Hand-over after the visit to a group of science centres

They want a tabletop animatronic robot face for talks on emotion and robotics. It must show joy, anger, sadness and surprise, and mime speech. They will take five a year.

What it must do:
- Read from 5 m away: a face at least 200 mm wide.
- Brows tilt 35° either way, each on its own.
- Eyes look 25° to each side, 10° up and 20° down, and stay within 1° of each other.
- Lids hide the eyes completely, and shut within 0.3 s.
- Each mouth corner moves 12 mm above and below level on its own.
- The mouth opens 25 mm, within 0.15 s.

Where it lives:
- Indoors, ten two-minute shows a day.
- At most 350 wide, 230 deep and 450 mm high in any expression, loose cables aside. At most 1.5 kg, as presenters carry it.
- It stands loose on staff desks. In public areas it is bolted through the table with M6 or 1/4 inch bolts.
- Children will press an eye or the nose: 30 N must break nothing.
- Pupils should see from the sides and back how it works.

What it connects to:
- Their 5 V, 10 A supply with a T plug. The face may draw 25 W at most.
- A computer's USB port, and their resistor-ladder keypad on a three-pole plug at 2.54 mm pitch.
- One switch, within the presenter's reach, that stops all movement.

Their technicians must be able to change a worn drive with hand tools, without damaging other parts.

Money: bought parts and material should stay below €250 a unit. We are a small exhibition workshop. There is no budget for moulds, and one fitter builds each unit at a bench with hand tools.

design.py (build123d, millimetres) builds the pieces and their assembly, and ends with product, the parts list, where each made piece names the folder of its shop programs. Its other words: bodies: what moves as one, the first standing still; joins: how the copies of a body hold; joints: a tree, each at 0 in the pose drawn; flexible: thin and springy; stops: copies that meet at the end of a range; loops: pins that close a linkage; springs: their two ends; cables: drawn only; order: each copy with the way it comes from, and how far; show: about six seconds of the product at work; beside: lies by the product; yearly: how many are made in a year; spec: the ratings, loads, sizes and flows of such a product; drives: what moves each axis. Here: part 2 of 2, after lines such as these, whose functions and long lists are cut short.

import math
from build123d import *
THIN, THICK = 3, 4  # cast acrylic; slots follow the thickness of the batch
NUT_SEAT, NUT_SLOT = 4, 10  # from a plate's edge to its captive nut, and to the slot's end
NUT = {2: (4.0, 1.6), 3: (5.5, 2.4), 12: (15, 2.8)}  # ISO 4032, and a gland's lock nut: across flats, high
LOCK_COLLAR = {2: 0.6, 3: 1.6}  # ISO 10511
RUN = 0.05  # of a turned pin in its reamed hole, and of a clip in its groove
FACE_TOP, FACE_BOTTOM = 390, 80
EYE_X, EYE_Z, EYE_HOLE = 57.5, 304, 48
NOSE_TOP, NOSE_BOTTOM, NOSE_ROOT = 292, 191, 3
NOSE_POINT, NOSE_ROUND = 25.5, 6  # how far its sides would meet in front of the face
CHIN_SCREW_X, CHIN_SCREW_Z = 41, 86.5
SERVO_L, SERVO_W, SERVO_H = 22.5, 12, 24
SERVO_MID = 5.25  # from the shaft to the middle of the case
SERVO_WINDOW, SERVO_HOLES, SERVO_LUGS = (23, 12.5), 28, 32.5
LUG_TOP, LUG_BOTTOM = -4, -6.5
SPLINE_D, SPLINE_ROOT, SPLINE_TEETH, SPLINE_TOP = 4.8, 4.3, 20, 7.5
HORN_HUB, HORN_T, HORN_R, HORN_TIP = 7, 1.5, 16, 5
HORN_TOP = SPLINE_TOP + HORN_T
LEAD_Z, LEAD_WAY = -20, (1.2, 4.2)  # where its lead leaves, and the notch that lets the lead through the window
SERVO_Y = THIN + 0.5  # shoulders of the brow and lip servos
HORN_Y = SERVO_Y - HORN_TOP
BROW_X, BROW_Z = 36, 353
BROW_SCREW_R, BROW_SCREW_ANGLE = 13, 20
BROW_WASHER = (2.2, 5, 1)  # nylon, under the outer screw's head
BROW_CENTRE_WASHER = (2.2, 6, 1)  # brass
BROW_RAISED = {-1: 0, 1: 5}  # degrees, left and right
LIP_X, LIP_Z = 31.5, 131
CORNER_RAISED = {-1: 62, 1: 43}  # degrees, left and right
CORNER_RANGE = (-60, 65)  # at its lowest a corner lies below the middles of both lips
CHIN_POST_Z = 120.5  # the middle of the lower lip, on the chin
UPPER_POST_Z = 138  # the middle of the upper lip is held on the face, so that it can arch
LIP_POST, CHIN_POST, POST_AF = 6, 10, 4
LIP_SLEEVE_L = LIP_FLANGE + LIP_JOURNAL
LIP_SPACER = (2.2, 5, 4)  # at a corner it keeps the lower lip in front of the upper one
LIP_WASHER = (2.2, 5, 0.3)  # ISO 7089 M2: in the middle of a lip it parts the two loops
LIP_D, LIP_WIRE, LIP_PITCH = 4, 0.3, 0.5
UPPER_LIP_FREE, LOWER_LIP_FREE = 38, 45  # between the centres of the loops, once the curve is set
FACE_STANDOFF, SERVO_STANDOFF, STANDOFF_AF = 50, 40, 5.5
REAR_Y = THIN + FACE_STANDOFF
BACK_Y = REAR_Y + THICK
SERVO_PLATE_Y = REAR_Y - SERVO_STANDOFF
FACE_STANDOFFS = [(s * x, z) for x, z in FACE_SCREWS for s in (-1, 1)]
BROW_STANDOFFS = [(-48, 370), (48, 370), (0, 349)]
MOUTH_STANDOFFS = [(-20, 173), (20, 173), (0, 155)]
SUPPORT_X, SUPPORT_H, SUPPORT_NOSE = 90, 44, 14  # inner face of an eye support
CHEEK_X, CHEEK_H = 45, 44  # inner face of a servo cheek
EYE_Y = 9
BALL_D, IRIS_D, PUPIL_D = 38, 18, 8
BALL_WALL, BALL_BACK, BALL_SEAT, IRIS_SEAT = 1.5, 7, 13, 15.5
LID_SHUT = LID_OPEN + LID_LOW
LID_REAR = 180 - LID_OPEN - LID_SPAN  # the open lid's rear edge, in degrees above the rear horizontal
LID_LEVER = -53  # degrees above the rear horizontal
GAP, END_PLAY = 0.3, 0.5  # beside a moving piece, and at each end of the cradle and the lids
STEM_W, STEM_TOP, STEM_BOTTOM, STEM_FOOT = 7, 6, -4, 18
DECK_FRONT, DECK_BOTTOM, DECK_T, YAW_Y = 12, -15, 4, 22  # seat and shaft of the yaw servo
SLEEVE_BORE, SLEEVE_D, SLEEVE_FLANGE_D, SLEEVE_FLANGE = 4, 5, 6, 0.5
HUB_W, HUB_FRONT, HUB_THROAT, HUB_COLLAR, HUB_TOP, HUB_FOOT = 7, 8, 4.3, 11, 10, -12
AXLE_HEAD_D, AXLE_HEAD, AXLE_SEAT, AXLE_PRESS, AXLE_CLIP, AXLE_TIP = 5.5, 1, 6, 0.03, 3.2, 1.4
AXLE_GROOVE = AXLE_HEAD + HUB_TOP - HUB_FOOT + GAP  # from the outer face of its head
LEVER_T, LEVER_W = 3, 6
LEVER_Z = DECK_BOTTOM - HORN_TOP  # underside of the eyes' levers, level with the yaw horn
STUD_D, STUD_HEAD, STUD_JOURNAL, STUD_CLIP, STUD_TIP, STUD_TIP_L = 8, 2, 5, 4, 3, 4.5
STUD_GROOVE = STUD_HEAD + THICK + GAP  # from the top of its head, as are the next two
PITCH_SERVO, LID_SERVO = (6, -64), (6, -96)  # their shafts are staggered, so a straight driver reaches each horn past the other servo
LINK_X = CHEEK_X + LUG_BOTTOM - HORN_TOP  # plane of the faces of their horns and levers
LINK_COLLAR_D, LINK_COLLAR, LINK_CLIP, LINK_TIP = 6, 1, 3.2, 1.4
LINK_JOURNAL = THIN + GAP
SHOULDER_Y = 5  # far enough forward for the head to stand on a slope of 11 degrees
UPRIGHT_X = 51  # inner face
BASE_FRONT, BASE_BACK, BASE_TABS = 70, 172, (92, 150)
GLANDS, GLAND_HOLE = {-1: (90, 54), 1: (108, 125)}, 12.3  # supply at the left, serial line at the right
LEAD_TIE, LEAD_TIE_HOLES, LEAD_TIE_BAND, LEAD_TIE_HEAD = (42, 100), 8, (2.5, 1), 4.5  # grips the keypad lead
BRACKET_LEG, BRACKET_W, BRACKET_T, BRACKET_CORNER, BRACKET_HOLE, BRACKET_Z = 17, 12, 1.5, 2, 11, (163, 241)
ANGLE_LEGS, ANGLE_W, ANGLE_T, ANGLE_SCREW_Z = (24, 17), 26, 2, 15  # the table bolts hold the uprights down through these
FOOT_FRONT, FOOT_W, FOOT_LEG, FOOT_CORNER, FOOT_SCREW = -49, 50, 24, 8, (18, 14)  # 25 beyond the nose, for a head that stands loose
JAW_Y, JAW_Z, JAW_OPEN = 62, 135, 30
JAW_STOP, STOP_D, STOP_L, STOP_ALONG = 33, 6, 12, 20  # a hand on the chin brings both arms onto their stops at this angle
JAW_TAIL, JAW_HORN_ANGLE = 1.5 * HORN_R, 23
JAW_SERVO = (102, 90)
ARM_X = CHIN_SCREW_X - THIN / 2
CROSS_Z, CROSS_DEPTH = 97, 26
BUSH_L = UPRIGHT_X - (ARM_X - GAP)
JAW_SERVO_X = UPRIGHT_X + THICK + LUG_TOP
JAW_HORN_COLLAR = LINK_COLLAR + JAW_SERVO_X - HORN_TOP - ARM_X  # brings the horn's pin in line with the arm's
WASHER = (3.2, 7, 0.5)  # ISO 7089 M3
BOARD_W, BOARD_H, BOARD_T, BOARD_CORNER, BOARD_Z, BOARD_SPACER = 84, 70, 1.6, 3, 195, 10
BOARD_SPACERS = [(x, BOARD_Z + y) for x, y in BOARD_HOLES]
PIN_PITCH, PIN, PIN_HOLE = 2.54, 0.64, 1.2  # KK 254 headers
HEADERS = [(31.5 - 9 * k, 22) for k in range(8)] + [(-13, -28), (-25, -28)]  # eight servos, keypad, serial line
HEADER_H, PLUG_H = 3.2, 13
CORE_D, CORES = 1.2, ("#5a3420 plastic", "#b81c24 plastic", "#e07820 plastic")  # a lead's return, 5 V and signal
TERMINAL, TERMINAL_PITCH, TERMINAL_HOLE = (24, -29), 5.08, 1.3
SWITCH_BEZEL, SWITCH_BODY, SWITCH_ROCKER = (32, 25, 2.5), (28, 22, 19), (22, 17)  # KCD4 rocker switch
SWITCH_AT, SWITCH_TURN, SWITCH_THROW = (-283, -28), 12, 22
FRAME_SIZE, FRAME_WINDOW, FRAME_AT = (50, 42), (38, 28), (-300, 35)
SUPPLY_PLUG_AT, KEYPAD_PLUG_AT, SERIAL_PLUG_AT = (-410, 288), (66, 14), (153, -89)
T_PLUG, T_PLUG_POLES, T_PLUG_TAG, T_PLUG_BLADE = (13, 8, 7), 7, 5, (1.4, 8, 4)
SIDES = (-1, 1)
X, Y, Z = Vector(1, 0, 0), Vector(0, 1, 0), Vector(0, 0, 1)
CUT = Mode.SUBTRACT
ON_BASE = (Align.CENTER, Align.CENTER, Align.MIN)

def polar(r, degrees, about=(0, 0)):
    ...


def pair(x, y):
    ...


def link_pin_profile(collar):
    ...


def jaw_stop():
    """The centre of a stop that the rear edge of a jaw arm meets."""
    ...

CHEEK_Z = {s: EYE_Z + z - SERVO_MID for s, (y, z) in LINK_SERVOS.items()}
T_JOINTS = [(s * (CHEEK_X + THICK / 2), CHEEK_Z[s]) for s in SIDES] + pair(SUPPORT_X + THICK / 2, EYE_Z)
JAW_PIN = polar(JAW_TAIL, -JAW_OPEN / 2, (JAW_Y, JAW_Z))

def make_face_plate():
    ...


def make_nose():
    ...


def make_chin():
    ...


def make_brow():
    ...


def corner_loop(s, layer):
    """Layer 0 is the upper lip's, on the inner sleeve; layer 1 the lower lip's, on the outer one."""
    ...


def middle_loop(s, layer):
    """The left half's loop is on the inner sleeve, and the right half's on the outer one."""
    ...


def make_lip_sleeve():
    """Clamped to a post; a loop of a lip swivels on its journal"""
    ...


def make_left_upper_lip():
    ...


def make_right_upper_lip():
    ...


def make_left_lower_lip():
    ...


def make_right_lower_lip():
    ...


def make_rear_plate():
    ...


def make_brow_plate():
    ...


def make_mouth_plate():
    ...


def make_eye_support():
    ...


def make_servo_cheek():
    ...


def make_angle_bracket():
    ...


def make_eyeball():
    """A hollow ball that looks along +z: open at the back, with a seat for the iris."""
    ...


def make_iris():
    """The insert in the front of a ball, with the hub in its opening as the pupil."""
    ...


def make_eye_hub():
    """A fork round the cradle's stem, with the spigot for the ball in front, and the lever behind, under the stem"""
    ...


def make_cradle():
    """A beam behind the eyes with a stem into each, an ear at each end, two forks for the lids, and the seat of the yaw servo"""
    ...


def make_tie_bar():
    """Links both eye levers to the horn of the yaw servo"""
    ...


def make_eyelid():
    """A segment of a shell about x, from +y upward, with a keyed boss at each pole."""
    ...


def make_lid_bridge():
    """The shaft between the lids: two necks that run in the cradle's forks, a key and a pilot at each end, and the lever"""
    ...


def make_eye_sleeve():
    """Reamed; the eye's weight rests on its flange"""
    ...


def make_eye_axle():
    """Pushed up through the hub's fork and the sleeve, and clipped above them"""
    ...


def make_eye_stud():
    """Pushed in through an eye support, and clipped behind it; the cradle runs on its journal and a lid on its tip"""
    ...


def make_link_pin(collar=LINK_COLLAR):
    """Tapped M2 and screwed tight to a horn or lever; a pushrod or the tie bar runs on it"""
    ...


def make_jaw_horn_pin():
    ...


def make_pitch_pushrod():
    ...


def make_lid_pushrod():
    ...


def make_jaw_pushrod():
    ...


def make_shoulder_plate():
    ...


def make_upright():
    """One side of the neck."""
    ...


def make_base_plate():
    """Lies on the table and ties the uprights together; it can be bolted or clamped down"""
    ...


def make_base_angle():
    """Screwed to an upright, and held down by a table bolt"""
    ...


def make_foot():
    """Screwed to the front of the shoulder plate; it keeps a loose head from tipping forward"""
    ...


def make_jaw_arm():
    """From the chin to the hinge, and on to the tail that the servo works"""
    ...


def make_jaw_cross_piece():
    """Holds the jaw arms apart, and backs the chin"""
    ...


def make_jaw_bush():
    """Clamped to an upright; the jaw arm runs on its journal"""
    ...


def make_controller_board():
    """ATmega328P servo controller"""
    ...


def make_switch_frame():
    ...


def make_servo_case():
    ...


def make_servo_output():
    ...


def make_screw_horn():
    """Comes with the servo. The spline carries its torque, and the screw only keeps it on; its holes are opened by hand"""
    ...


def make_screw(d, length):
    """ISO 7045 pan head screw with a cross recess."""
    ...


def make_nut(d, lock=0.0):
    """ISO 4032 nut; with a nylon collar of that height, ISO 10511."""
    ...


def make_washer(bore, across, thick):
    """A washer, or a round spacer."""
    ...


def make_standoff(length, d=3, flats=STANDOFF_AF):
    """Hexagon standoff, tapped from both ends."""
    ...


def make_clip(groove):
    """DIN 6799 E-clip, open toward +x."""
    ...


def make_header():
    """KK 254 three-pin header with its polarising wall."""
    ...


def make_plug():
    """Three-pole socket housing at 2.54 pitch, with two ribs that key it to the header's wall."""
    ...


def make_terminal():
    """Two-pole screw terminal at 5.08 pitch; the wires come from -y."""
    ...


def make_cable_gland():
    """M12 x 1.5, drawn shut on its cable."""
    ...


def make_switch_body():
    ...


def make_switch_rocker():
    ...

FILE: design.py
def make_supply_plug():
    """T plug, polarised by its crossed blades; the wires are soldered to the tags at -y."""
    with BuildPart() as part:
        Box(*T_PLUG, align=ON_BASE)
        for s in SIDES:
            with Locations(Location((s * T_PLUG_POLES / 2, -T_PLUG[1] / 2 - T_PLUG_TAG, T_PLUG[2] / 2), (0, 45 + 45 * s, 0))):
                Box(T_PLUG_BLADE[0], T_PLUG_TAG + T_PLUG[1] + T_PLUG_BLADE[1], T_PLUG_BLADE[2], align=(Align.CENTER, Align.MIN, Align.CENTER))
    return part.part


def make_cable_tie():
    """Drawn tight through two holes of a plate, round a lead that lies on z = 0"""
    wide, thick = LEAD_TIE_BAND
    span, high = LEAD_TIE_HOLES - 2 * thick, THICK + CORE_D
    with BuildPart() as part:
        with BuildSketch(Plane.XZ):
            with Locations((0, (CORE_D - THICK) / 2)):
                RectangleRounded(span + 2 * thick, high + 2 * thick, thick)
                Rectangle(span, high, mode=CUT)
        extrude(amount=wide / 2, both=True)
        with Locations((span / 2, 0, CORE_D)):
            Box(LEAD_TIE_HEAD, LEAD_TIE_HEAD, LEAD_TIE_HEAD - thick, align=ON_BASE)
    return part.part


def make_serial_plug():
    """USB A plug with the serial converter in its grip; the cable comes from +y."""
    with BuildPart() as part:
        Box(16, 30, 8, align=ON_BASE)
        fillet(part.edges().filter_by(Axis.Y), 2)
        with Locations((0, -21, 4)):
            Box(12, 12, 4.5)
    return part.part


# ================================================================ places
EYES = Vector(0, EYE_Y, EYE_Z)


def at(origin, z=Z, x=None):
    """The place whose z and x axes point these ways."""
    return Plane(origin, x or (Y if abs(Vector(z).X) > 0.9 else X), z).location


def across(y):
    """For a plate parallel to the face, with its back at y."""
    return at((0, y, 0), -Y)


def along(s, x, thick):
    """For a plate square to the face on side s, with its inner face at x."""
    return at((x if s > 0 else -x - thick, 0, 0), X)


def upward(s, degrees):
    """Outward on side s, raised by that angle."""
    out, up = polar(1, degrees)
    return Vector(s * out, 0, up)


def rearward(degrees):
    return Vector(0, *polar(1, degrees))


def rod_place(start, end):
    """For a pushrod between two pins, each given by the face of its collar; the lead-ins of its eyes lie that way."""
    return at(spot(start, 0, 0, THIN + GAP / 2), start.position - spot(start, 0, 0, 1), end.position - start.position)


def spot(place, *point):
    return (place * Pos(*point)).position


# Each servo: its shaft's foot and way, the way of its case, and the way of its horn.
SERVOS = {
    "left brow": (Vector(-BROW_X, SERVO_Y, BROW_Z), -Y, -X, upward(-1, BROW_SCREW_ANGLE + BROW_RAISED[-1])),
    "right brow": (Vector(BROW_X, SERVO_Y, BROW_Z), -Y, X, upward(1, BROW_SCREW_ANGLE + BROW_RAISED[1])),
    "left corner": (Vector(-LIP_X, SERVO_Y, LIP_Z), -Y, Z, upward(-1, CORNER_RAISED[-1])),
    "right corner": (Vector(LIP_X, SERVO_Y, LIP_Z), -Y, Z, upward(1, CORNER_RAISED[1])),
    "yaw horn": (EYES + Vector(-SERVO_MID, YAW_Y, DECK_BOTTOM), -Z, X, Y),
    "pitch horn": (EYES + Vector(-CHEEK_X - LUG_BOTTOM, *PITCH_SERVO), X, -Z, Y),
    "lid horn": (EYES + Vector(CHEEK_X + LUG_BOTTOM, *LID_SERVO), -X, -Z, rearward(LID_LEVER)),
    "jaw horn": (Vector(JAW_SERVO_X, *JAW_SERVO), -X, Y, rearward(180 + JAW_HORN_ANGLE)),
}
CASES = [at(foot, shaft, case) for foot, shaft, case, arm in SERVOS.values()]
HORNS = [at(foot, shaft, arm) for foot, shaft, case, arm in SERVOS.values()]
LUG_HOLES = [SERVO_MID + s * SERVO_HOLES / 2 for s in SIDES]
# The two faces of each servo that its screws clamp: under the head, under the nut.
CLAMPED = [(LUG_TOP, LUG_BOTTOM - THIN)] * 4 + [(LUG_BOTTOM, LUG_TOP + DECK_T)] + [(LUG_BOTTOM - THICK, LUG_TOP)] * 2 + [(LUG_BOTTOM, LUG_TOP + THICK)]
FLIP = Rot(180, 0, 0)
SERVO_SCREWS = [case * at((x, 0, head), Z if head > nut else -Z) for case, (head, nut) in zip(CASES, CLAMPED) for x in LUG_HOLES]
SERVO_NUTS = [case * at((x, 0, nut), -Z if head > nut else Z, Y) for case, (head, nut) in zip(CASES, CLAMPED) for x in LUG_HOLES]
HORN_TIPS = [spot(place, HORN_R, 0, HORN_TOP) for place in HORNS]
# Each pin of the linkages, by the body that carries it: its foot and way, the side that its clip comes from, and the thickness that it is screwed to.
PIVOTS = {
    "left eye": (EYES + Vector(-EYE_X, HORN_R, LEVER_Z), -Z, -Y, LEVER_T),
    "right eye": (EYES + Vector(EYE_X, HORN_R, LEVER_Z), -Z, -Y, LEVER_T),
    "yaw horn": (HORN_TIPS[4], -Z, Y, HORN_T),
    "pitch horn": (HORN_TIPS[5], X, -Y, HORN_T),
    "cradle": (EYES + Vector(-LINK_X, HORN_R, 0), X, Z, LEVER_T),
    "lid horn": (HORN_TIPS[6], -X, -Y, HORN_T),
    "lids": (EYES + Vector(LINK_X, *polar(HORN_R, LID_LEVER)), -X, -Y, LEVER_T),
    "jaw": (Vector(ARM_X, *JAW_PIN), -X, Y, THIN),
    "jaw horn": (HORN_TIPS[7], -X, -Z, HORN_T),
}
PINS = {body: at(foot, way, -clip) for body, (foot, way, clip, thick) in PIVOTS.items()}
COLLARS = {body: place * Pos(0, 0, JAW_HORN_COLLAR if body == "jaw horn" else LINK_COLLAR) for body, place in PINS.items()}
RODS = {"pitch": ("pitch horn", "cradle"), "lid": ("lid horn", "lids"), "jaw": ("jaw horn", "jaw")}
STUDS = [at(EYES + s * (SUPPORT_X + THICK + STUD_HEAD) * X, -s * X, Y) for s in SIDES]
AXLES = [at(EYES + Vector(s * EYE_X, 0, HUB_FOOT - AXLE_HEAD), Z, Y) for s in SIDES]
CORNERS = [HORNS[k] * Pos(HORN_R, 0, HORN_TOP) for k in (2, 3)]
MIDDLES = [at((0, 0, z), -Y) for z in (UPPER_POST_Z, CHIN_POST_Z)]
# The end of each post of the lips, and the seat of its screw: left corner, right corner, upper lip, chin.
POST_ENDS = [place * Pos(0, 0, length) for place, length in zip(CORNERS + MIDDLES, [LIP_POST] * 3 + [CHIN_POST])]
POST_HEADS = [place * Pos(0, 0, 2 * LIP_SLEEVE_L + between[2]) for place, between in zip(POST_ENDS, [LIP_SPACER] * 2 + [LIP_WASHER] * 2)]
BRACKETS = [at((s * (UPRIGHT_X + THICK), BACK_Y, z), Y, s * X) for s in SIDES for z in BRACKET_Z]
BRACKET_BOLTS = [b * Pos(BRACKET_HOLE, 0, BRACKET_T) for b in BRACKETS] + [b * at((BRACKET_T, 0, BRACKET_HOLE), X) for b in BRACKETS]
BRACKET_BOLTS += [at((x, SHOULDER_Y - BRACKET_T, z), -Y) for x, z in pair(*FOOT_SCREW)]  # the last two hold the foot
BASE_JOINTS = [(s, y) for s in SIDES for y in BASE_TABS]
LEAD_TIE_PLACE = at((UPRIGHT_X + THICK, *LEAD_TIE), X)
BOARD = at((0, BACK_Y + BOARD_SPACER, BOARD_Z), Y, -X)
SOCKETS = [BOARD * Pos(x, y, BOARD_T) for x, y in HEADERS]
SWITCH_TILT = math.degrees(math.atan((SWITCH_BEZEL[1] - SWITCH_BODY[1]) / 2 / SWITCH_BODY[2]))
SWITCH = Pos(*SWITCH_AT) * Rot(0, 0, SWITCH_TURN) * Rot(90 - SWITCH_TILT, 0, 0) * Pos(0, SWITCH_BEZEL[1] / 2, 0)

if __name__ == "__main__":
    upright, support, cheek, arm, brow = make_upright(), make_eye_support(), make_servo_cheek(), make_jaw_arm(), make_brow()
    ball, iris, hub, lid, stud, bush = make_eyeball(), make_iris(), make_eye_hub(), make_eyelid(), make_eye_stud(), make_jaw_bush()
    sleeve, axle, lip_sleeve = make_eye_sleeve(), make_eye_axle(), make_lip_sleeve()
    case, output, screw_horn, bracket, header, plug = make_servo_case(), make_servo_output(), make_screw_horn(), make_angle_bracket(), make_header(), make_plug()
    link_pin, link_clip, stud_clip, axle_clip = make_link_pin(), make_clip(LINK_CLIP), make_clip(STUD_CLIP), make_clip(AXLE_CLIP)
    post, lip_spacer, stop = make_standoff(LIP_POST, 2, POST_AF), make_washer(*LIP_SPACER), make_washer(3, STOP_D, STOP_L)
    long_standoff, short_standoff, spacer = (make_standoff(length) for length in (FACE_STANDOFF, SERVO_STANDOFF, BOARD_SPACER))
    m2 = {length: make_screw(2, length) for length in (4, 6, 8, 10, 12)}
    m3 = {length: make_screw(3, length) for length in (6, 8, 10, 12, 22)}
    m2_nut, m3_nut = make_nut(2), make_nut(3)
    base_angle = make_base_angle()
    washer, brow_washer, centre_washer, lip_washer = (make_washer(*size) for size in (WASHER, BROW_WASHER, BROW_CENTRE_WASHER, LIP_WASHER))
    m2_lock_nut, m3_lock_nut = (make_nut(d, collar) for d, collar in LOCK_COLLAR.items())
    gland, gland_nut = make_cable_gland(), make_nut(12)
    eyes = [EYES + s * EYE_X * X for s in SIDES]
    assembly = Compound(children=[
        across(SHOULDER_Y + THICK) * make_shoulder_plate(),  # Shoulder plate-1
        *[along(s, UPRIGHT_X, THICK) * upright for s in SIDES],  # Upright
        Pos(0, 0, 0) * make_base_plate(),  # Base plate-1
        at((0, SHOULDER_Y, 0), Z, -Y) * make_foot(),  # Foot-1
        *[at((s * UPRIGHT_X, y, THICK), Z, -s * X) * base_angle for s, y in BASE_JOINTS],  # Base angle
        *[at((s * (UPRIGHT_X + THICK), y, ANGLE_SCREW_Z), s * X) * m3[12] for s, y in BASE_JOINTS],  # Base screw
        *[at((s * (UPRIGHT_X - ANGLE_T), y, ANGLE_SCREW_Z), -s * X) * m3_lock_nut for s, y in BASE_JOINTS],  # Base nut
        across(BACK_Y) * make_rear_plate(),  # Rear plate-1
        *[place * bracket for place in BRACKETS],  # Angle bracket
        *[place * m3[10] for place in BRACKET_BOLTS],  # Bracket screw
        *[place * Pos(0, 0, -BRACKET_T - THICK) * FLIP * m3_lock_nut for place in BRACKET_BOLTS],  # Bracket nut
        across(THIN) * make_face_plate(),  # Face plate-1
        along(1, -THICK / 2, THICK) * make_nose(),  # Nose-1
        *[at((x, THIN, z), Y) * long_standoff for x, z in FACE_STANDOFFS],  # Face standoff
        *[at((x, 0, z), -Y) * m3[8] for x, z in FACE_STANDOFFS],  # Face screw
        *[at((x, SERVO_PLATE_Y, z), Y) * short_standoff for x, z in BROW_STANDOFFS + MOUTH_STANDOFFS],  # Plate standoff
        *[at((x, SERVO_PLATE_Y - THIN, z), -Y) * m3[8] for x, z in BROW_STANDOFFS + MOUTH_STANDOFFS],  # Plate screw
        *[at((x, BACK_Y, z), Y) * m3[10] for x, z in FACE_STANDOFFS + BROW_STANDOFFS + MOUTH_STANDOFFS],  # Standoff screw
        across(SERVO_PLATE_Y) * make_brow_plate(),  # Brow plate-1
        across(SERVO_PLATE_Y) * make_mouth_plate(),  # Mouth plate-1
        *[Pos(0, 0, CHEEK_Z[s]) * along(s, CHEEK_X, THICK) * cheek for s in SIDES],  # Servo cheek
        *[along(s, SUPPORT_X, THICK) * support for s in SIDES],  # Eye support
        *[at((x, BACK_Y, z), Y) * m3[12] for x, z in T_JOINTS],  # Slot screw
        *[at((x, REAR_Y - NUT_SEAT, z), -Y) * m3_nut for x, z in T_JOINTS],  # Slot nut
        *[place * case for place in CASES],  # Servo case
        *[place * output for place in HORNS],  # Servo output
        *[place * m2[10] for place in SERVO_SCREWS],  # Servo screw
        *[place * m2_lock_nut for place in SERVO_NUTS],  # Servo nut
        *[place * screw_horn for place in HORNS],  # Screw horn
        *[place * Pos(0, 0, HORN_TOP) * m2[6] for place in HORNS[2:]],  # Horn screw
        at((-BROW_X, HORN_Y - THIN, BROW_Z), Y, upward(-1, BROW_RAISED[-1])) * brow,  # Brow-1
        at((BROW_X, HORN_Y, BROW_Z), -Y, upward(1, BROW_RAISED[1])) * brow,  # Brow-2
        *[place * Pos(0, 0, HORN_TOP + THIN) * centre_washer for place in HORNS[:2]],  # Brow centre washer
        *[place * Pos(0, 0, HORN_TOP + THIN + BROW_CENTRE_WASHER[2]) * m2[10] for place in HORNS[:2]],  # Brow centre screw
        *[place * Pos(BROW_SCREW_R, 0, HORN_TOP + THIN) * brow_washer for place in HORNS[:2]],  # Brow washer
        *[place * Pos(BROW_SCREW_R, 0, HORN_TOP + THIN + BROW_WASHER[2]) * m2[8] for place in HORNS[:2]],  # Brow screw
        *[place * Pos(BROW_SCREW_R, 0, SPLINE_TOP) * FLIP * m2_lock_nut for place in HORNS[:2]],  # Brow nut
        Pos(EYES) * make_cradle(),  # Cradle-1
        *[Pos(eye) * hub for eye in eyes],  # Eye hub
        *[at(eye + (STEM_TOP + SLEEVE_FLANGE) * Z, -Z) * sleeve for eye in eyes],  # Eye sleeve
        *[place * axle for place in AXLES],  # Eye axle
        *[place * Pos(0, 0, AXLE_GROOVE + RUN / 2) * axle_clip for place in AXLES],  # Axle clip
        *[at(eye, -Y) * ball for eye in eyes],  # Eyeball
        at(eyes[0] - IRIS_SEAT * Y, -Y) * iris,  # Left iris-1
        at(eyes[1] - IRIS_SEAT * Y, -Y) * iris,  # Right iris-1
        Pos(EYES + (LEVER_Z - LINK_COLLAR - GAP / 2 - THIN) * Z) * make_tie_bar(),  # Tie bar-1
        *[Pos(eye) * Rot(LID_REAR, 0, 0) * lid for eye in eyes],  # Eyelid
        Pos(EYES) * make_lid_bridge(),  # Lid bridge-1
        *[place * stud for place in STUDS],  # Eye stud
        *[place * Pos(0, 0, STUD_GROOVE + RUN / 2) * stud_clip for place in STUDS],  # Stud clip
        *[place * link_pin for body, place in PINS.items() if body != "jaw horn"],  # Link pin
        PINS["jaw horn"] * make_jaw_horn_pin(),  # Jaw horn pin-1
        *[place * Pos(0, 0, -PIVOTS[body][3]) * FLIP * m2[6] for body, place in PINS.items()],  # Pin screw
        *[place * Pos(0, 0, LINK_JOURNAL + RUN / 2) * link_clip for place in COLLARS.values()],  # Link clip
        rod_place(COLLARS["pitch horn"], COLLARS["cradle"]) * make_pitch_pushrod(),  # Pitch pushrod-1
        rod_place(COLLARS["lid horn"], COLLARS["lids"]) * make_lid_pushrod(),  # Lid pushrod-1
        *[along(s, ARM_X, THIN) * arm for s in SIDES],  # Jaw arm
        Pos(0, THIN + CROSS_DEPTH / 2, CROSS_Z) * make_jaw_cross_piece(),  # Jaw cross piece-1
        across(THIN) * make_chin(),  # Chin-1
        *[at((s * CHIN_SCREW_X, 0, CHIN_SCREW_Z), -Y) * m2[10] for s in SIDES],  # Chin screw
        *[at((s * CHIN_SCREW_X, THIN + NUT_SEAT, CHIN_SCREW_Z), Y) * m2_nut for s in SIDES],  # Chin nut
        *[at((s * UPRIGHT_X, JAW_Y, JAW_Z), -s * X) * bush for s in SIDES],  # Jaw bush
        *[at((s * (UPRIGHT_X + THICK), JAW_Y, JAW_Z), s * X) * m3[22] for s in SIDES],  # Jaw screw
        *[at((s * (UPRIGHT_X - BUSH_L), JAW_Y, JAW_Z), -s * X) * washer for s in SIDES],  # Jaw washer
        *[at((s * (UPRIGHT_X - BUSH_L - WASHER[2]), JAW_Y, JAW_Z), -s * X) * m3_lock_nut for s in SIDES],  # Jaw nut
        rod_place(COLLARS["jaw horn"], COLLARS["jaw"]) * make_jaw_pushrod(),  # Jaw pushrod-1
        *[at((s * UPRIGHT_X, *jaw_stop()), -s * X) * stop for s in SIDES],  # Jaw stop
        *[at((s * (UPRIGHT_X + THICK), *jaw_stop()), s * X) * m3[12] for s in SIDES],  # Stop screw
        *[place * post for place in CORNERS + MIDDLES[:1]],  # Lip post
        MIDDLES[1] * make_standoff(CHIN_POST, 2, POST_AF),  # Chin post-1
        *[place * Pos(0, 0, -HORN_T) * FLIP * m2[4] for place in CORNERS],  # Corner post screw
        *[place * Pos(0, 0, -THIN) * FLIP * m2[6] for place in MIDDLES],  # Middle post screw
        *[place * lip_sleeve for place in POST_ENDS + [head * FLIP for head in POST_HEADS]],  # Lip sleeve
        *[place * Pos(0, 0, LIP_SLEEVE_L) * lip_spacer for place in POST_ENDS[:2]],  # Lip spacer
        *[place * Pos(0, 0, LIP_SLEEVE_L) * lip_washer for place in POST_ENDS[2:]],  # Lip washer
        *[place * m2[12] for place in POST_HEADS[:2]],  # Corner lip screw
        *[place * m2[8] for place in POST_HEADS[2:]],  # Middle lip screw
        Pos(corner_loop(-1, 0)) * make_left_upper_lip(),  # Left upper lip-1
        Pos(corner_loop(1, 0)) * make_right_upper_lip(),  # Right upper lip-1
        Pos(corner_loop(-1, 1)) * make_left_lower_lip(),  # Left lower lip-1
        Pos(corner_loop(1, 1)) * make_right_lower_lip(),  # Right lower lip-1
        BOARD * make_controller_board(),  # Controller board-1
        *[at((x, BACK_Y, z), Y) * spacer for x, z in BOARD_SPACERS],  # Board spacer
        *[at((x, REAR_Y, z), -Y) * m3[8] for x, z in BOARD_SPACERS],  # Spacer screw
        *[at((x, BACK_Y + BOARD_SPACER + BOARD_T, z), Y) * m3[6] for x, z in BOARD_SPACERS],  # Board screw
        *[place * header for place in SOCKETS],  # Header
        *[place * Pos(0, 0, HEADER_H) * plug for place in SOCKETS],  # Plug
        BOARD * Pos(*TERMINAL, BOARD_T) * make_terminal(),  # Screw terminal-1
        *[at((s * (UPRIGHT_X + THICK), *GLANDS[s]), s * X) * gland for s in SIDES],  # Cable gland
        *[at((s * UPRIGHT_X, *GLANDS[s]), -s * X) * gland_nut for s in SIDES],  # Gland nut
        LEAD_TIE_PLACE * make_cable_tie(),  # Cable tie-1
        SWITCH * make_switch_body(),  # Switch body-1
        SWITCH * make_switch_rocker(),  # Switch rocker-1
        at((*FRAME_AT, FRAME_SIZE[1] / 2), -Y) * make_switch_frame(),  # Switch frame-1
        Pos(*SUPPLY_PLUG_AT) * make_supply_plug(),  # Supply plug-1
        at((KEYPAD_PLUG_AT[0] + PLUG_H, KEYPAD_PLUG_AT[1], 1.8), -X, Y) * plug,  # Keypad plug-1
        Pos(*SERIAL_PLUG_AT) * make_serial_plug(),  # Serial plug-1
    ])


# ================================================================ product
def n(piece, *numbers):
    """The names of those copies."""
    return [f"{piece}-{k}" for k in numbers]


def upto(piece, last, first=1):
    return n(piece, *range(first, last + 1))


def made(folder, material, finish):
    return {"folder": folder, "material": material, "finish": finish}


def tapped(d, pitch, *spans):
    return [{"male": False, "d": d, "pitch": pitch, "from": [0, 0, a], "to": [0, 0, b]} for a, b in spans]


def standoff(length, finish, grams, d=3, shape="hexagon"):
    spans = [(0, 10), (length - 10, length)] if length > 20 else [(0, length)]
    return {"bought": f"{shape} standoff M{d} x {length}, female both ends", "material": "brass C360", "finish": finish, "grams": grams,
            "threads": tapped(d, {2: 0.4, 3: 0.5}[d], *spans)}


def pivot(body):
    """The pin that this body carries, its screw and its clip."""
    k = list(PIVOTS).index(body) + 1
    return ["Jaw horn pin-1" if body == "jaw horn" else f"Link pin-{k}", f"Pin screw-{k}", f"Link clip-{k}"]


def pivot_point(body):
    return spot(COLLARS[body], 0, 0, LINK_JOURNAL / 2)


def hinge(name, on, moves, point, axis, span=None, **more):
    return {"name": name, "type": "hinge", "on": on, "moves": moves, "at": list(point), "axis": list(axis), **({"range": list(span)} if span else {}), **more}


def drive(joint, k, ratio=1.0):
    return {"joint": joint, "by": [f"Servo case-{k}", f"Servo output-{k}"], "rated": 0.08 * ratio, "peak": 0.11 * ratio, "speed": round(490 / ratio), "brake": False}


def put(copies, way=None, travel=None, **more):
    return {"put": [copies] if isinstance(copies, str) else copies, **({"from": list(way), "travel": travel} if way else {}), **more}


def group(name, *steps):
    return {"group": name, "steps": list(steps)}


def fit_servo(k, travel=30):
    """The steps that set servo k in its window and bolt it there."""
    shaft = list(SERVOS.values())[k - 1][1]
    head, nut = CLAMPED[k - 1]
    heads = shaft if head > nut else -shaft
    return [put([f"Servo case-{k}", f"Servo output-{k}"], shaft if min(head, nut) < LUG_BOTTOM else -shaft, travel),
            put(n("Servo screw", 2 * k - 1, 2 * k), heads, 14), put(n("Servo nut", 2 * k - 1, 2 * k), -heads, 6)]


def fit_horn(k, horn):
    shaft = list(SERVOS.values())[k - 1][1]
    return [put(horn, shaft, 6), put(f"Horn screw-{k - 2}", shaft, 8)]


def fit_pin(body):
    """The steps that screw a pin to the horn or lever of that body."""
    way = PIVOTS[body][1]
    return [put(pivot(body)[0], way, 4), put(pivot(body)[1], -way, 7)]


def fit_pinned_horn(k):
    body = list(SERVOS)[k - 1]
    return [group(body, put(f"Screw horn-{k}"), *fit_pin(body)), *fit_horn(k, f"@{body}")]


def fit_link(link, *bodies):
    """The steps that slide a link onto the pins of those bodies, and clip it there."""
    return [put(link, PIVOTS[bodies[0]][1], 5.4), *[put(pivot(body)[2], PIVOTS[body][2], 7) for body in bodies]]


def fit_slot_screw(k, side):
    """One hand holds the nut in its slot while the other drives the screw."""
    return [put(f"Slot nut-{k}", side * X, 8), put(f"Slot screw-{k}", Y, 16)]


def cable(d, finish, *points):
    """Each point lies on the frame, or is (body, point) or (body, point, way)."""
    return {"d": d, "finish": finish, "through": [[p[0], *map(list, p[1:])] if isinstance(p[0], str) else ["frame", list(p)] for p in points]}


def ribbon(socket, last_step, *points):
    """The three cores of a lead, side by side from a plug on the board through these points; they end last_step apart.
    After its way, a point may name the line that the cores lie across."""
    points = [("frame", plug_end(socket), Y), *[p if isinstance(p[0], str) else ("frame", p) for p in points]]
    path = [Vector(p[1]) for p in points]
    side, sides = -X, [-X * PIN_PITCH]
    for k, p in enumerate(points[1:], 1):
        way = Vector(p[2]) if len(p) > 2 else ((path[k + 1] - path[k]).normalized() + (path[k] - path[k - 1]).normalized()).normalized()
        side = p[3] if len(p) > 3 else (side - way * side.dot(way)).normalized()
        sides.append(side * CORE_D)
    sides[-1] = last_step * math.copysign(1, last_step.dot(side))
    return [cable(CORE_D, colour, *[(p[0], middle + step * core, *p[2:3]) for p, middle, step in zip(points, path, sides)]) for core, colour in zip((-1, 0, 1), CORES)]


def servo_lead(k, socket, *points, body="frame"):
    shaft, case = list(SERVOS.values())[k - 1][1:3]
    return ribbon(socket, CORE_D * shaft.cross(case), *points, (body, spot(CASES[k - 1], SERVO_MID - SERVO_L / 2, 0, LEAD_Z), case))


def gland_way(s, shift=(0, 0, 0)):
    """Both mouths of the gland on side s."""
    return [("frame", Vector(s * x, *GLANDS[s]) + Vector(shift), s * X) for x in (UPRIGHT_X - 5, UPRIGHT_X + THICK + 23)]


def plug_end(socket):
    return spot(SOCKETS[socket], 0, 0, HEADER_H + PLUG_H)


SERVO = "9 g micro servo, 5 V 0.6 A, 0.11 N m, 490 deg/s, with potentiometer and three-core lead"
ROCKER = "KCD4 rocker switch, 16 A"
CLEAR = "clear"
TERMINAL_MOUTHS = [spot(BOARD, TERMINAL[0] + s * TERMINAL_PITCH / 2, TERMINAL[1] - 1, BOARD_T + 4.5) for s in SIDES]
SWITCH_TAGS = [spot(SWITCH, s * 5, 0, -SWITCH_BODY[2] - 8) for s in SIDES]
SUPPLY_TAGS = [Vector(SUPPLY_PLUG_AT[0] + s * T_PLUG_POLES / 2, SUPPLY_PLUG_AT[1] - T_PLUG[1] / 2 - T_PLUG_TAG, T_PLUG[2] / 2) for s in SIDES]
SERIAL_JACKET = gland_way(1)[0][1]  # the serial cable is stripped from here to its plug on the board

product = {
    "name": "Animatronic expressive robot face",
    "yearly": 5,
    "pieces": {
        "Face plate": made("face_plate", "acrylic", "white plastic"),
        "Chin": made("chin", "acrylic", "white plastic"),
        "Nose": made("nose", "acrylic", "#a9adb0 plastic"),
        "Brow": made("brow", "acrylic", "#1c2858 plastic"),
        "Shoulder plate": made("shoulder_plate", "acrylic", CLEAR),
        "Upright": made("upright", "acrylic", CLEAR),
        "Base plate": made("base_plate", "acrylic", CLEAR),
        "Rear plate": made("rear_plate", "acrylic", CLEAR),
        "Brow plate": made("brow_plate", "acrylic", CLEAR),
        "Mouth plate": made("mouth_plate", "acrylic", "#a9adb0 plastic"),
        "Eye support": made("eye_support", "acrylic", CLEAR),
        "Servo cheek": made("servo_cheek", "acrylic", CLEAR),
        "Tie bar": made("tie_bar", "acrylic", CLEAR),
        "Jaw arm": made("jaw_arm", "acrylic", CLEAR),
        "Jaw cross piece": made("jaw_cross_piece", "acrylic", CLEAR),
        "Switch frame": made("switch_frame", "acrylic", "#2a0f22 plastic"),
        "Angle bracket": made("angle_bracket", "steel DC01", "zinc steel"),
        "Base angle": made("base_angle", "steel DC01", "zinc steel"),
        "Foot": made("foot", "steel DC01", "zinc steel"),
        "Eyeball": made("eyeball", "resin", "white plastic"),
        "Left iris": made("iris", "resin", "#17564f plastic"),
        "Right iris": made("iris", "resin", "#1690b8 plastic"),
        "Eye hub": made("eye_hub", "PA12", "black plastic"),
        "Cradle": made("cradle", "PA12", "#24407e plastic"),
        "Eyelid": made("eyelid", "PA12", "#f58a1f plastic"),
        "Lid bridge": made("lid_bridge", "PA12", "white plastic"),
        "Eye stud": made("eye_stud", "brass C360", "brass"),
        "Jaw bush": made("jaw_bush", "brass C360", "brass"),
        "Eye sleeve": made("eye_sleeve", "brass C360", "brass"),
        "Lip sleeve": made("lip_sleeve", "brass C360", "brass"),
        "Eye axle": made("eye_axle", "stainless steel 303", "stainless steel"),
        **{name: {**made(folder, "brass C360", "brass"), "threads": tapped(2, 0.4, (0, link_pin_profile(collar)[-1][1]))}
           for name, folder, collar in (("Link pin", "link_pin", LINK_COLLAR), ("Jaw horn pin", "jaw_horn_pin", JAW_HORN_COLLAR))},
        "Pitch pushrod": made("pitch_pushrod", "acrylic", CLEAR),
        "Lid pushrod": made("lid_pushrod", "acrylic", CLEAR),
        "Jaw pushrod": made("jaw_pushrod", "acrylic", CLEAR),
        "Controller board": made("controller_board", "FR4", "green"),
        "Servo case": {"bought": SERVO, "material": "PC", "finish": "#182c74 plastic", "grams": 8.5},
        "Servo output": {"bought": SERVO, "material": "acetal (POM)", "finish": "white plastic", "grams": 0.5, "threads": tapped(2, 0.4, (SPLINE_TOP, SPLINE_TOP - 5))},
        "Screw horn": {"bought": "single-arm horn, 20-tooth 4.8 spline, 2.2 holes", "material": "PA6", "finish": "#8d9096 plastic", "grams": 0.3},
        **{f"{side} {lip} lip": {"bought": f"extension spring, wire {LIP_WIRE}, {LIP_D} across, free length {free}, with full loops, {rate} N/mm",
                                 "material": "stainless steel 304", "finish": "stainless steel", "grams": grams, "flexible": True}
           for lip, free, rate, grams in (("upper", UPPER_LIP_FREE, 0.02, 0.5), ("lower", LOWER_LIP_FREE, 0.017, 0.6)) for side in ("Left", "Right")},
        "Face standoff": standoff(FACE_STANDOFF, "brass", 10),
        "Plate standoff": standoff(SERVO_STANDOFF, "brass", 7.7),
        "Board spacer": standoff(BOARD_SPACER, "brass", 1.6),
        "Jaw stop": standoff(STOP_L, "brass", 2.2, shape="round"),
        "Lip post": standoff(LIP_POST, "nickel", 0.55, 2),
        "Chin post": standoff(CHIN_POST, "nickel", 1.1, 2),
        "Lip spacer": {"bought": "round spacer 2.2 x 5 x 4", "material": "brass C360", "finish": "nickel", "grams": 0.5},
        "Stud clip": {"bought": f"DIN6799 {STUD_CLIP}"},
        "Link clip": {"bought": f"DIN6799 {LINK_CLIP}"},
        "Axle clip": {"bought": f"DIN6799 {AXLE_CLIP}"},

        # M2 screws are tightened to 0.05 N m and M3 to 0.14 N m, beyond the drag of their locking: less than 15 MPa under a head on plastic.
        # Screws without a lock nut have a nylon locking patch, since liquid locker crazes acrylic
        **{name: {"bought": f"ISO7045 {size}"} for name, size in {
            "Bracket screw": "M3x10", "Face screw": "M3x8", "Plate screw": "M3x8", "Standoff screw": "M3x10", "Slot screw": "M3x12", "Stop screw": "M3x12", "Base screw": "M3x12",
            "Jaw screw": "M3x22", "Spacer screw": "M3x8", "Board screw": "M3x6", "Horn screw": "M2x6", "Brow screw": "M2x8",
            "Pin screw": "M2x6", "Chin screw": "M2x10", "Corner post screw": "M2x4", "Middle post screw": "M2x6", "Corner lip screw": "M2x12", "Middle lip screw": "M2x8"}.items()},
        "Servo screw": {"bought": "ISO7045 M2x10", "finish": "blackened steel"},
        "Brow centre screw": {"bought": "ISO7045 M2x10", "finish": "brass"},
        **{name: {"bought": "ISO10511 M3"} for name in ("Bracket nut", "Jaw nut", "Base nut")},
        **{name: {"bought": "ISO10511 M2"} for name in ("Servo nut", "Brow nut")},
        "Slot nut": {"bought": "ISO4032 M3"},
        "Chin nut": {"bought": "ISO4032 M2"},
        "Brow washer": {"bought": "nylon spacer washer 2.2 x 5 x 1", "material": "PA6", "finish": "#b8b8b4 plastic", "grams": 0.02},
        "Brow centre washer": {"bought": "brass spacer washer 2.2 x 6 x 1", "material": "brass C360", "finish": "brass", "grams": 0.2},
        "Jaw washer": {"bought": "ISO7089 M3"},
        "Lip washer": {"bought": "ISO7089 M2"},
        "Header": {"bought": "KK 254 polarised header, 3 pins, 4 A", "material": "PA6", "finish": "white plastic", "grams": 0.5},
        "Plug": {"bought": "keyed socket housing, 3 poles at 2.54, 3 A", "material": "PA6", "finish": "black plastic", "grams": 0.5},
        "Keypad plug": {"bought": "keyed socket housing, 3 poles at 2.54, 3 A", "material": "PA6", "finish": "black plastic", "grams": 0.5},
        "Screw terminal": {"bought": "screw terminal, 2 poles at 5.08, 17 A", "material": "PA6", "finish": "green plastic", "grams": 3},
        "Cable gland": {"bought": "GLAND M12", "finish": "black plastic"},  # the left one has a seal with two holes
        "Gland nut": {"bought": "gland lock nut M12 x 1.5", "material": "brass C360", "finish": "nickel", "grams": 2, "threads": tapped(12, 1.5, (0, NUT[12][1]))},
        "Cable tie": {"bought": "cable tie 2.5 x 100, cut short", "material": "PA6", "finish": "white plastic", "grams": 0.1, "flexible": True},
        "Switch body": {"bought": ROCKER, "material": "PA6", "finish": "black plastic", "grams": 12},
        "Switch rocker": {"bought": ROCKER, "material": "PC", "finish": "#9c1c1c plastic", "grams": 2},
        "Supply plug": {"bought": "DC power plug, T type, 2 poles, 25 A", "material": "PA6", "finish": "#b81c24 plastic", "grams": 2},
        "Serial plug": {"bought": "USB A plug with serial converter, 5 V levels", "material": "PVC", "finish": "black plastic", "grams": 8},
    },
    "bodies": {
        "frame": ["Shoulder plate-1"],
        **{name: [f"{piece}-{k}" for piece in ("Servo output", "Screw horn", "Brow", "Brow centre washer", "Brow centre screw", "Brow washer", "Brow screw", "Brow nut")]
           for k, name in ((1, "left brow"), (2, "right brow"))},
        **{name: [f"Servo output-{k + 2}", f"Screw horn-{k + 2}", f"Horn screw-{k}", f"Lip post-{k}", f"Corner post screw-{k}", *n("Lip sleeve", k, k + 4), f"Lip spacer-{k}", f"Corner lip screw-{k}"]
           for k, name in ((1, "left corner"), (2, "right corner"))},
        "cradle": ["Cradle-1", "Servo case-5", *n("Servo screw", 9, 10), *n("Servo nut", 9, 10), *upto("Eye sleeve", 2), *pivot("cradle")],
        **{f"{side} eye": [f"{piece}-{k}" for piece in ("Eye hub", "Eyeball", "Eye axle", "Axle clip")] + [f"{side.title()} iris-1", *pivot(f"{side} eye")]
           for k, side in ((1, "left"), (2, "right"))},
        "tie bar": ["Tie bar-1"],
        "lids": ["Lid bridge-1", *upto("Eyelid", 2), *pivot("lids")],
        **{name: [f"Servo output-{k}", f"Screw horn-{k}", f"Horn screw-{k - 2}", *pivot(name)] for k, name in enumerate(("yaw horn", "pitch horn", "lid horn", "jaw horn"), 5)},
        "pitch rod": ["Pitch pushrod-1"],
        "lid rod": ["Lid pushrod-1"],
        "jaw rod": ["Jaw pushrod-1"],
        "rocker": ["Switch rocker-1"],
        "jaw": [*upto("Jaw arm", 2), "Jaw cross piece-1", "Chin-1", *upto("Chin screw", 2), *upto("Chin nut", 2),
                "Chin post-1", "Middle post screw-2", *n("Lip sleeve", 4, 8), "Lip washer-2", "Middle lip screw-2", *pivot("jaw")],
    },
    "joins": [
        # Cut acrylic is annealed at 80 C before it is cemented; printed pieces are bonded with epoxy
        *[[u, plate, "glue"] for u in upto("Upright", 2) for plate in ("Shoulder plate-1", "Base plate-1")],
        ["Nose-1", "Face plate-1", "glue"],
        *[[arm_copy, "Jaw cross piece-1", "glue"] for arm_copy in upto("Jaw arm", 2)],
        *[[sleeve_copy, "Cradle-1", "glue"] for sleeve_copy in upto("Eye sleeve", 2)],
        *[[f"Eye axle-{k}", f"Eye hub-{k}", "press"] for k in (1, 2)],
        *[[f"Eyeball-{k}", f"Eye hub-{k}", "glue"] for k in (1, 2)],
        ["Left iris-1", "Eyeball-1", "glue"], ["Right iris-1", "Eyeball-2", "glue"],
        *[[lid_copy, "Lid bridge-1", "glue"] for lid_copy in upto("Eyelid", 2)],
        *[[part_copy, "Controller board-1", "solder"] for part_copy in upto("Header", 10) + ["Screw terminal-1"]],
        *[[f"Plug-{k}", f"Header-{k}", "press"] for k in range(1, 11)],  # spring contacts and a friction ramp hold each plug
        ["Cable tie-1", "Upright-2", "tie"],
    ],
    "joints": [
        hinge("left brow", "frame", "left brow", SERVOS["left brow"][0], Y, (-40, 40)),
        hinge("right brow", "frame", "right brow", SERVOS["right brow"][0], -Y, (-40 - BROW_RAISED[1], 40 - BROW_RAISED[1])),
        hinge("left corner", "frame", "left corner", SERVOS["left corner"][0], Y, [a - CORNER_RAISED[-1] for a in CORNER_RANGE]),
        hinge("right corner", "frame", "right corner", SERVOS["right corner"][0], -Y, [a - CORNER_RAISED[1] for a in CORNER_RANGE]),
        hinge("eye pitch", "frame", "cradle", EYES, X, (-15, 25)),
        hinge("eye yaw", "cradle", "yaw horn", SERVOS["yaw horn"][0], Z, (-30, 30)),
        hinge("lids", "frame", "lids", EYES, X, (0, LID_SHUT)),
        hinge("jaw", "frame", "jaw", (0, JAW_Y, JAW_Z), X, (0, JAW_STOP)),
        hinge("left eye", "cradle", "left eye", EYES - EYE_X * X, Z),
        hinge("right eye", "cradle", "right eye", EYES + EYE_X * X, Z),
        hinge("power switch", "frame", "rocker", SWITCH.position, spot(SWITCH, 0, 1, 0) - SWITCH.position, (-SWITCH_THROW, 0), holds_by=["Switch rocker-1", "Switch body-1"]),
        # The links, which follow the driven joints
        hinge("tie bar", "yaw horn", "tie bar", pivot_point("yaw horn"), Z),
        *[joint for link, (horn, driven) in RODS.items() for joint in (
            hinge(horn, "frame", horn, SERVOS[horn][0], X), hinge(f"{link} rod", horn, f"{link} rod", pivot_point(horn), X))],
    ],
    "stops": [{"joint": "jaw", "at": JAW_STOP, "between": [f"Jaw arm-{k}", f"Jaw stop-{k}"]} for k in (1, 2)],
    "loops": [{"between": [link, body], "at": list(pivot_point(body)), "axis": list(axis)} for link, body, axis in (
        ("tie bar", "left eye", Z), ("tie bar", "right eye", Z), *[(f"{link} rod", driven, X) for link, (horn, driven) in RODS.items()])],
    "drives": [drive("left brow", 1), drive("right brow", 2), drive("left corner", 3), drive("right corner", 4),
               drive("eye yaw", 5), drive("eye pitch", 6), drive("lids", 7), drive("jaw", 8, 1.5)],
    "springs": [{"copy": f"{side.title()} {lip} lip-1", "from": [f"{side} corner", corner_loop(s, layer)], "to": [body, middle_loop(s, layer)]}
                for layer, (lip, body) in enumerate((("upper", "frame"), ("lower", "jaw"))) for s, side in zip(SIDES, ("left", "right"))],
    # Servo rail, 5 V, 4.8 A with all servos stalled: supply plug, red wire, rocker switch, red wire, screw terminal, 5 A fuse; black wire back.
    # Its source is an outside 5 V, 10 A supply, which has the current to open that fuse. A suppressor diode behind the fuse opens it on a battery pack or on swapped wires.
    # Each servo's header has a resettable fuse of its own, which holds 0.75 A and trips at 1.5 A, half of what its plug bears.
    # Logic rail, 4.4 V, 30 mA, from the servo rail through a diode and 10 ohms, with a 5.6 V Zener diode: the controller, and through 100 ohms (45 mA in a short) the keypad.
    # The rocker is the stop: it cuts all drives. Each servo has its driver and potentiometer inside, and takes 0.6 A when stalled.
    # Headers J1 to J8 (return, 5 V, pulse), a three-core lead each: left corner, eye pitch, left brow, eye yaw, right brow, lids, right corner, jaw.
    # J9 (return, supply, input ADC5) takes the orange lead for a resistor-ladder keypad, an accessory that is left out: the lead lies unplugged at its other end.
    # J10 takes the black serial cable. There are no brakes and no fans.
    # The servos' leads are shortened, and crimped into keyed plugs.
    "cables": [
        *servo_lead(1, 2, (-13.5, 96, 231), (-13.5, 86, 275), (-14, 64, 321), (-15, 48, 332), (-19, 31, 349)),
        *servo_lead(2, 4, (4.5, 96, 231), (4.5, 86, 275), (8, 64, 321), (13, 48, 332), (19, 31, 349)),
        *servo_lead(3, 0, (-31.5, 98, 203), (-31, 100, 155), (-24, 86, 123), (-25, 56, 115), (-30, 31, 114)),
        *servo_lead(4, 6, (22.5, 98, 203), (17, 100, 155), (16, 86, 123), (24, 56, 115), (30, 31, 114)),
        *servo_lead(5, 3, (-4.5, 96, 229), (-4.5, 88, 275), (-5, 68, 312), (-9, 52, 323), ("cradle", (-18, 41, 321)), ("cradle", (-20, 33, 312)), body="cradle"),
        *servo_lead(6, 1, (-22.5, 96, 229), (-22.5, 84, 249), (-26, 55, 255), (-38, 42, 261), (-52, 33, 261), (-58, 21, 258)),
        *servo_lead(7, 5, (13.5, 96, 229), (13.5, 84, 247), (25, 54, 249), (39, 40, 236), (53, 31, 231), (58, 20, 226)),
        *servo_lead(8, 7, (31.5, 98, 205), (38, 98, 189), ("frame", (53, 94, 181), X), (67, 88, 161), (71, 84, 107), (71, 87, 93)),
        *ribbon(8, PIN_PITCH * Y, (13, 96, 173), (28, 97, 179), ("frame", (53, 92, 167), X), (63, 82, 147), (60, 52, 126), *[("frame", spot(LEAD_TIE_PLACE, 0, up, CORE_D / 2), -Z, Y) for up in (4, -4)],
                (61, 34, 76), (66, 25, 32), (63, 20, 8), ("frame", (53, 19.5, 2.5), -X), (30, 27, 3), (14, 33, 5), (6, 25, 3), (16, 15.5, 2.5), ("frame", (53, 14, 2), X),
                ("frame", (*KEYPAD_PLUG_AT, 1.8), X)),
        cable(3.4, "#b81c24 plastic", ("frame", TERMINAL_MOUTHS[0], -Z), (-17, 73, 133), (-12, 82, 84), (-25, 90, 59), *gland_way(-1, (0, 0, 1.25)), (-110, 88, 54), (-187, 80, 76),
              (-262, 61, 55), (-291, 35, 22), ("frame", SWITCH_TAGS[1], -Y)),
        cable(3, "#b81c24 plastic", ("frame", SWITCH_TAGS[0], Y), (-301, 33, 19), (-311, 70, 24), (-321, 113, 19), (-357, 193, 6), (-400, 245, 3), ("frame", SUPPLY_TAGS[0], Y)),
        cable(2.4, "black plastic", ("frame", TERMINAL_MOUTHS[1], -Z), (-19, 70, 133), (-12, 78, 80), (-25, 89, 55), *gland_way(-1, (0, 0, -1.75)), (-97, 90, 39), (-121, 88, 12), (-158, 74, 2.5),
              (-198, 92, 2.5), (-245, 136, 10), (-315, 179, 8), (-358, 216, 4), (-394, 252, 3), ("frame", SUPPLY_TAGS[1], Y)),
        *ribbon(9, CORE_D * Y, (25, 98, 160), (27, 106, 136), ("frame", SERIAL_JACKET, X)),
        cable(6, "black rubber", ("frame", SERIAL_JACKET, X), gland_way(1)[1], (111, 103, 112), (139, 96, 55), (152, 76, 12), ("frame", (157, 36, 3.2), -Y), ("frame", (156, -8, 3.2), -Y),
              ("frame", (SERIAL_PLUG_AT[0], SERIAL_PLUG_AT[1] + 15, 4), -Y)),
    ],
    # These lie on the table at the ends of their wires; the switch frame hangs loose round the red ones.
    "beside": ["Switch body-1", "Switch rocker-1", "Switch frame-1", "Supply plug-1", "Keypad plug-1", "Serial plug-1"],
    # Every servo is driven to the angle drawn before its horn goes on. Cradle and head are built lying on their backs, so the hubs rest on their stems
    # until the axles are in, and the lids stay in the cradle's forks while one hand holds the cradle and the other pushes the studs in.
    # The lips go on with the face lying upward, and each stack of sleeves is held in line until its screw is in.
    "order": [
        put("Upright-2"), *fit_servo(8), *fit_pinned_horn(8),
        put("Base plate-1", -X, 10), put("Upright-1", -X, 10), put("Shoulder plate-1", -Y, 10),
        put("Foot-1", -Y, 10), put(n("Bracket screw", 9, 10), -Y, 14), put(n("Bracket nut", 9, 10), Y, 6),
        *[step for s, k in ((-1, 1), (1, 3)) for step in (
            put(n("Base angle", k, k + 1), -s * X, 8), put(n("Base screw", k, k + 1), s * X, 14), put(n("Base nut", k, k + 1), -s * X, 8))],
        *[step for k, s in ((1, -1), (2, 1)) for step in (
            put(f"Cable gland-{k}", s * X, 12), put(f"Gland nut-{k}", -s * X, 8), put(f"Jaw stop-{k}", -s * X, 4), put(f"Stop screw-{k}", s * X, 14))],
        group("chin", put("Chin-1"), put("Chin post-1", -Y, 8), put("Middle post screw-2", Y, 10)),
        group("jaw", put("Jaw arm-2"), *fit_pin("jaw"), put("Jaw cross piece-1", -X, 8), put("Jaw arm-1", -X, 8), put("@chin", -Y, 20),
              *[step for k, s in ((1, -1), (2, 1)) for step in (put(f"Chin nut-{k}", s * X, 8), put(f"Chin screw-{k}", -Y, 14))],
              put("Jaw bush-1", -X, 8), put("Jaw bush-2", X, 8)),
        put("@jaw", -Y, 100),
        *[step for k, s in ((1, -1), (2, 1)) for step in (put(f"Jaw screw-{k}", s * X, 24), put(f"Jaw washer-{k}", -s * X, 8), put(f"Jaw nut-{k}", -s * X, 8))],
        *fit_link("Jaw pushrod-1", *RODS["jaw"]),
        *[group(f"hub {k}", put(f"Eye hub-{k}"), *fit_pin(body)) for k, body in ((1, "left eye"), (2, "right eye"))],
        group("eyes", put("Cradle-1"), put(upto("Eye sleeve", 2), Z, 12), *fit_pin("cradle"), *fit_servo(5), *fit_pinned_horn(5),
              *[step for k in (1, 2) for step in (put(f"@hub {k}", -Y, 35), put(f"Eye axle-{k}", -Z, 26), put(f"Axle clip-{k}", -Y, 7))],
              *fit_link("Tie bar-1", "left eye", "right eye", "yaw horn"), put(upto("Eyeball", 2), -Y, 35), put(["Left iris-1", "Right iris-1"], -Y, 8)),
        group("lids", put("Lid bridge-1"), *fit_pin("lids"), put("Eyelid-1", -X, 8), put("Eyelid-2", X, 8)),
        *[group(name, put(f"Servo cheek-{k}"), *fit_servo(k + 5), *fit_pinned_horn(k + 5)) for k, name in ((1, "pitch drive"), (2, "lid drive"))],
        group("brow drives", put("Brow plate-1"), *fit_servo(1), *fit_servo(2)),
        group("lip drives", put("Mouth plate-1"), *fit_servo(3), *fit_servo(4)),
        group("board", put("Controller board-1"), put(upto("Header", 10) + ["Screw terminal-1"], Y, 8)),
        group("head", put("Rear plate-1"), put(upto("Board spacer", 4), Y, 8), put(upto("Spacer screw", 4), -Y, 12),
              put(upto("Face standoff", 6) + upto("Plate standoff", 6), -Y, 8), put(upto("Standoff screw", 12), Y, 14),
              put(upto("Angle bracket", 4), Y, 8), put(upto("Bracket screw", 4), Y, 14), put(upto("Bracket nut", 4), -Y, 8),
              put("@pitch drive", -Y, 60), *fit_slot_screw(1, -1), put("@lid drive", -Y, 60), *fit_slot_screw(2, 1),
              put("Eye support-1", -Y, 8), *fit_slot_screw(3, -1), put("Eye support-2", -Y, 8), *fit_slot_screw(4, 1),
              put("@eyes", -Y, 60), put("@lids", -Y, 40, turn={"at": list(EYES), "axis": list(X), "angle": LID_SHUT}),
              *[step for k, s in ((1, -1), (2, 1)) for step in (put(f"Eye stud-{k}", s * X, 18), put(f"Stud clip-{k}", -Y, 10))],
              *fit_link("Pitch pushrod-1", *RODS["pitch"]), *fit_link("Lid pushrod-1", *RODS["lid"]),
              put("@brow drives", -Y, 30), put("@lip drives", -Y, 30), put(upto("Plate screw", 6), -Y, 12),
              put("@board", Y, 60), put(upto("Board screw", 4), Y, 10), put(upto("Plug", 7), Y, 12)),
        put("@head", Z, 150),
        *[step for s, k in ((-1, 5), (1, 7)) for step in (put(n("Bracket screw", k, k + 1), s * X, 14), put(n("Bracket nut", k, k + 1), -s * X, 5))],
        put(upto("Plug", 10, 8), Y, 12), put("Cable tie-1", in_place="tied"),
        group("face", put("Face plate-1"), put("Nose-1", -Y, 8), put("Lip post-3", -Y, 8), put("Middle post screw-1", Y, 10)), put("@face", -Y, 30), put(upto("Face screw", 6), -Y, 12),
        *[step for k in (1, 2) for step in (
            group(f"brow {k}", put(f"Brow-{k}"), put(f"Screw horn-{k}", Y, 8), put(f"Brow washer-{k}", -Y, 4), put(f"Brow screw-{k}", -Y, 12), put(f"Brow nut-{k}", Y, 6)),
            put(f"@brow {k}", -Y, 12), put(f"Brow centre washer-{k}", -Y, 4), put(f"Brow centre screw-{k}", -Y, 14),
            group(f"corner {k}", put(f"Screw horn-{k + 2}"), put(f"Lip post-{k}", -Y, 8), put(f"Corner post screw-{k}", Y, 8)),
            *fit_horn(k + 2, f"@corner {k}"))],
        put(upto("Lip sleeve", 4), -Y, 4), put("Left upper lip-1", -Y, 10), put("Lip washer-1", -Y, 4), put("Right upper lip-1", -Y, 10),
        put("Lip sleeve-7", -Y, 4), put("Middle lip screw-1", -Y, 10), put(upto("Lip spacer", 2), -Y, 6),
        put("Left lower lip-1", -Y, 10), put("Lip washer-2", -Y, 4), put("Right lower lip-1", -Y, 10),
        put(n("Lip sleeve", 5, 6, 8), -Y, 4), put(upto("Corner lip screw", 2), -Y, 14), put("Middle lip screw-2", -Y, 10),
        put("Switch frame-1", Z, 30), put(["Switch body-1", "Switch rocker-1"], Z, 30), put(["Supply plug-1", "Serial plug-1"], Z, 20), put("Keypad plug-1", X, 100),
    ],
    "show": [
        {"move": {"eye yaw": -30, "left brow": 15, "right brow": -15}, "seconds": 0.6},
        {"move": {"eye yaw": 30, "left brow": -15, "right brow": 15}, "seconds": 0.7},
        {"move": {"eye yaw": 0, "left brow": 0, "right brow": 0, "lids": LID_SHUT}, "seconds": 0.5},
        {"move": {"lids": 0, "eye pitch": -15, "left brow": 12, "right brow": 7, "jaw": JAW_OPEN, "left corner": -45, "right corner": -26}, "seconds": 0.8},
        {"move": {"lids": 40, "eye pitch": 0, "left brow": 32, "right brow": 27, "jaw": 4, "left corner": -62, "right corner": -43}, "seconds": 0.8},
        {"move": {"lids": 55, "eye pitch": 22, "left brow": -24, "right brow": -29, "jaw": 0, "left corner": -122, "right corner": -103}, "seconds": 0.9},
        {"move": {"lids": 10, "eye pitch": 0, "left brow": 0, "right brow": -5, "jaw": 14, "left corner": 0, "right corner": 19}, "seconds": 0.7},
        {"move": {"jaw": 2}, "seconds": 0.2}, {"move": {"jaw": 14}, "seconds": 0.2},
        {"move": {"jaw": 0, "lids": 0, "right brow": 0, "right corner": 0}, "seconds": 0.6},
    ],
    "spec": {"grams": 1410, "size": [None, None, FACE_TOP], "volts": 5, "watts": 25,
             # A stalled servo on each linkage, and a finger's push on an eye and against the nose
             "loads": [*[{"joint": joint, "newton_metres": 0.11} for joint in ("lids", "eye pitch", "eye yaw")], {"joint": "jaw", "newton_metres": 0.17},
                       {"on": "Eyeball-2", "newtons": 30, "way": list(Y), "at": [EYE_X, EYE_Y - BALL_D / 2, EYE_Z]},
                       {"on": "Nose-1", "newtons": 30, "way": list(X), "at": [-THICK / 2, NOSE_ROUND - NOSE_POINT, NOSE_BOTTOM + NOSE_ROUND]}]},
}
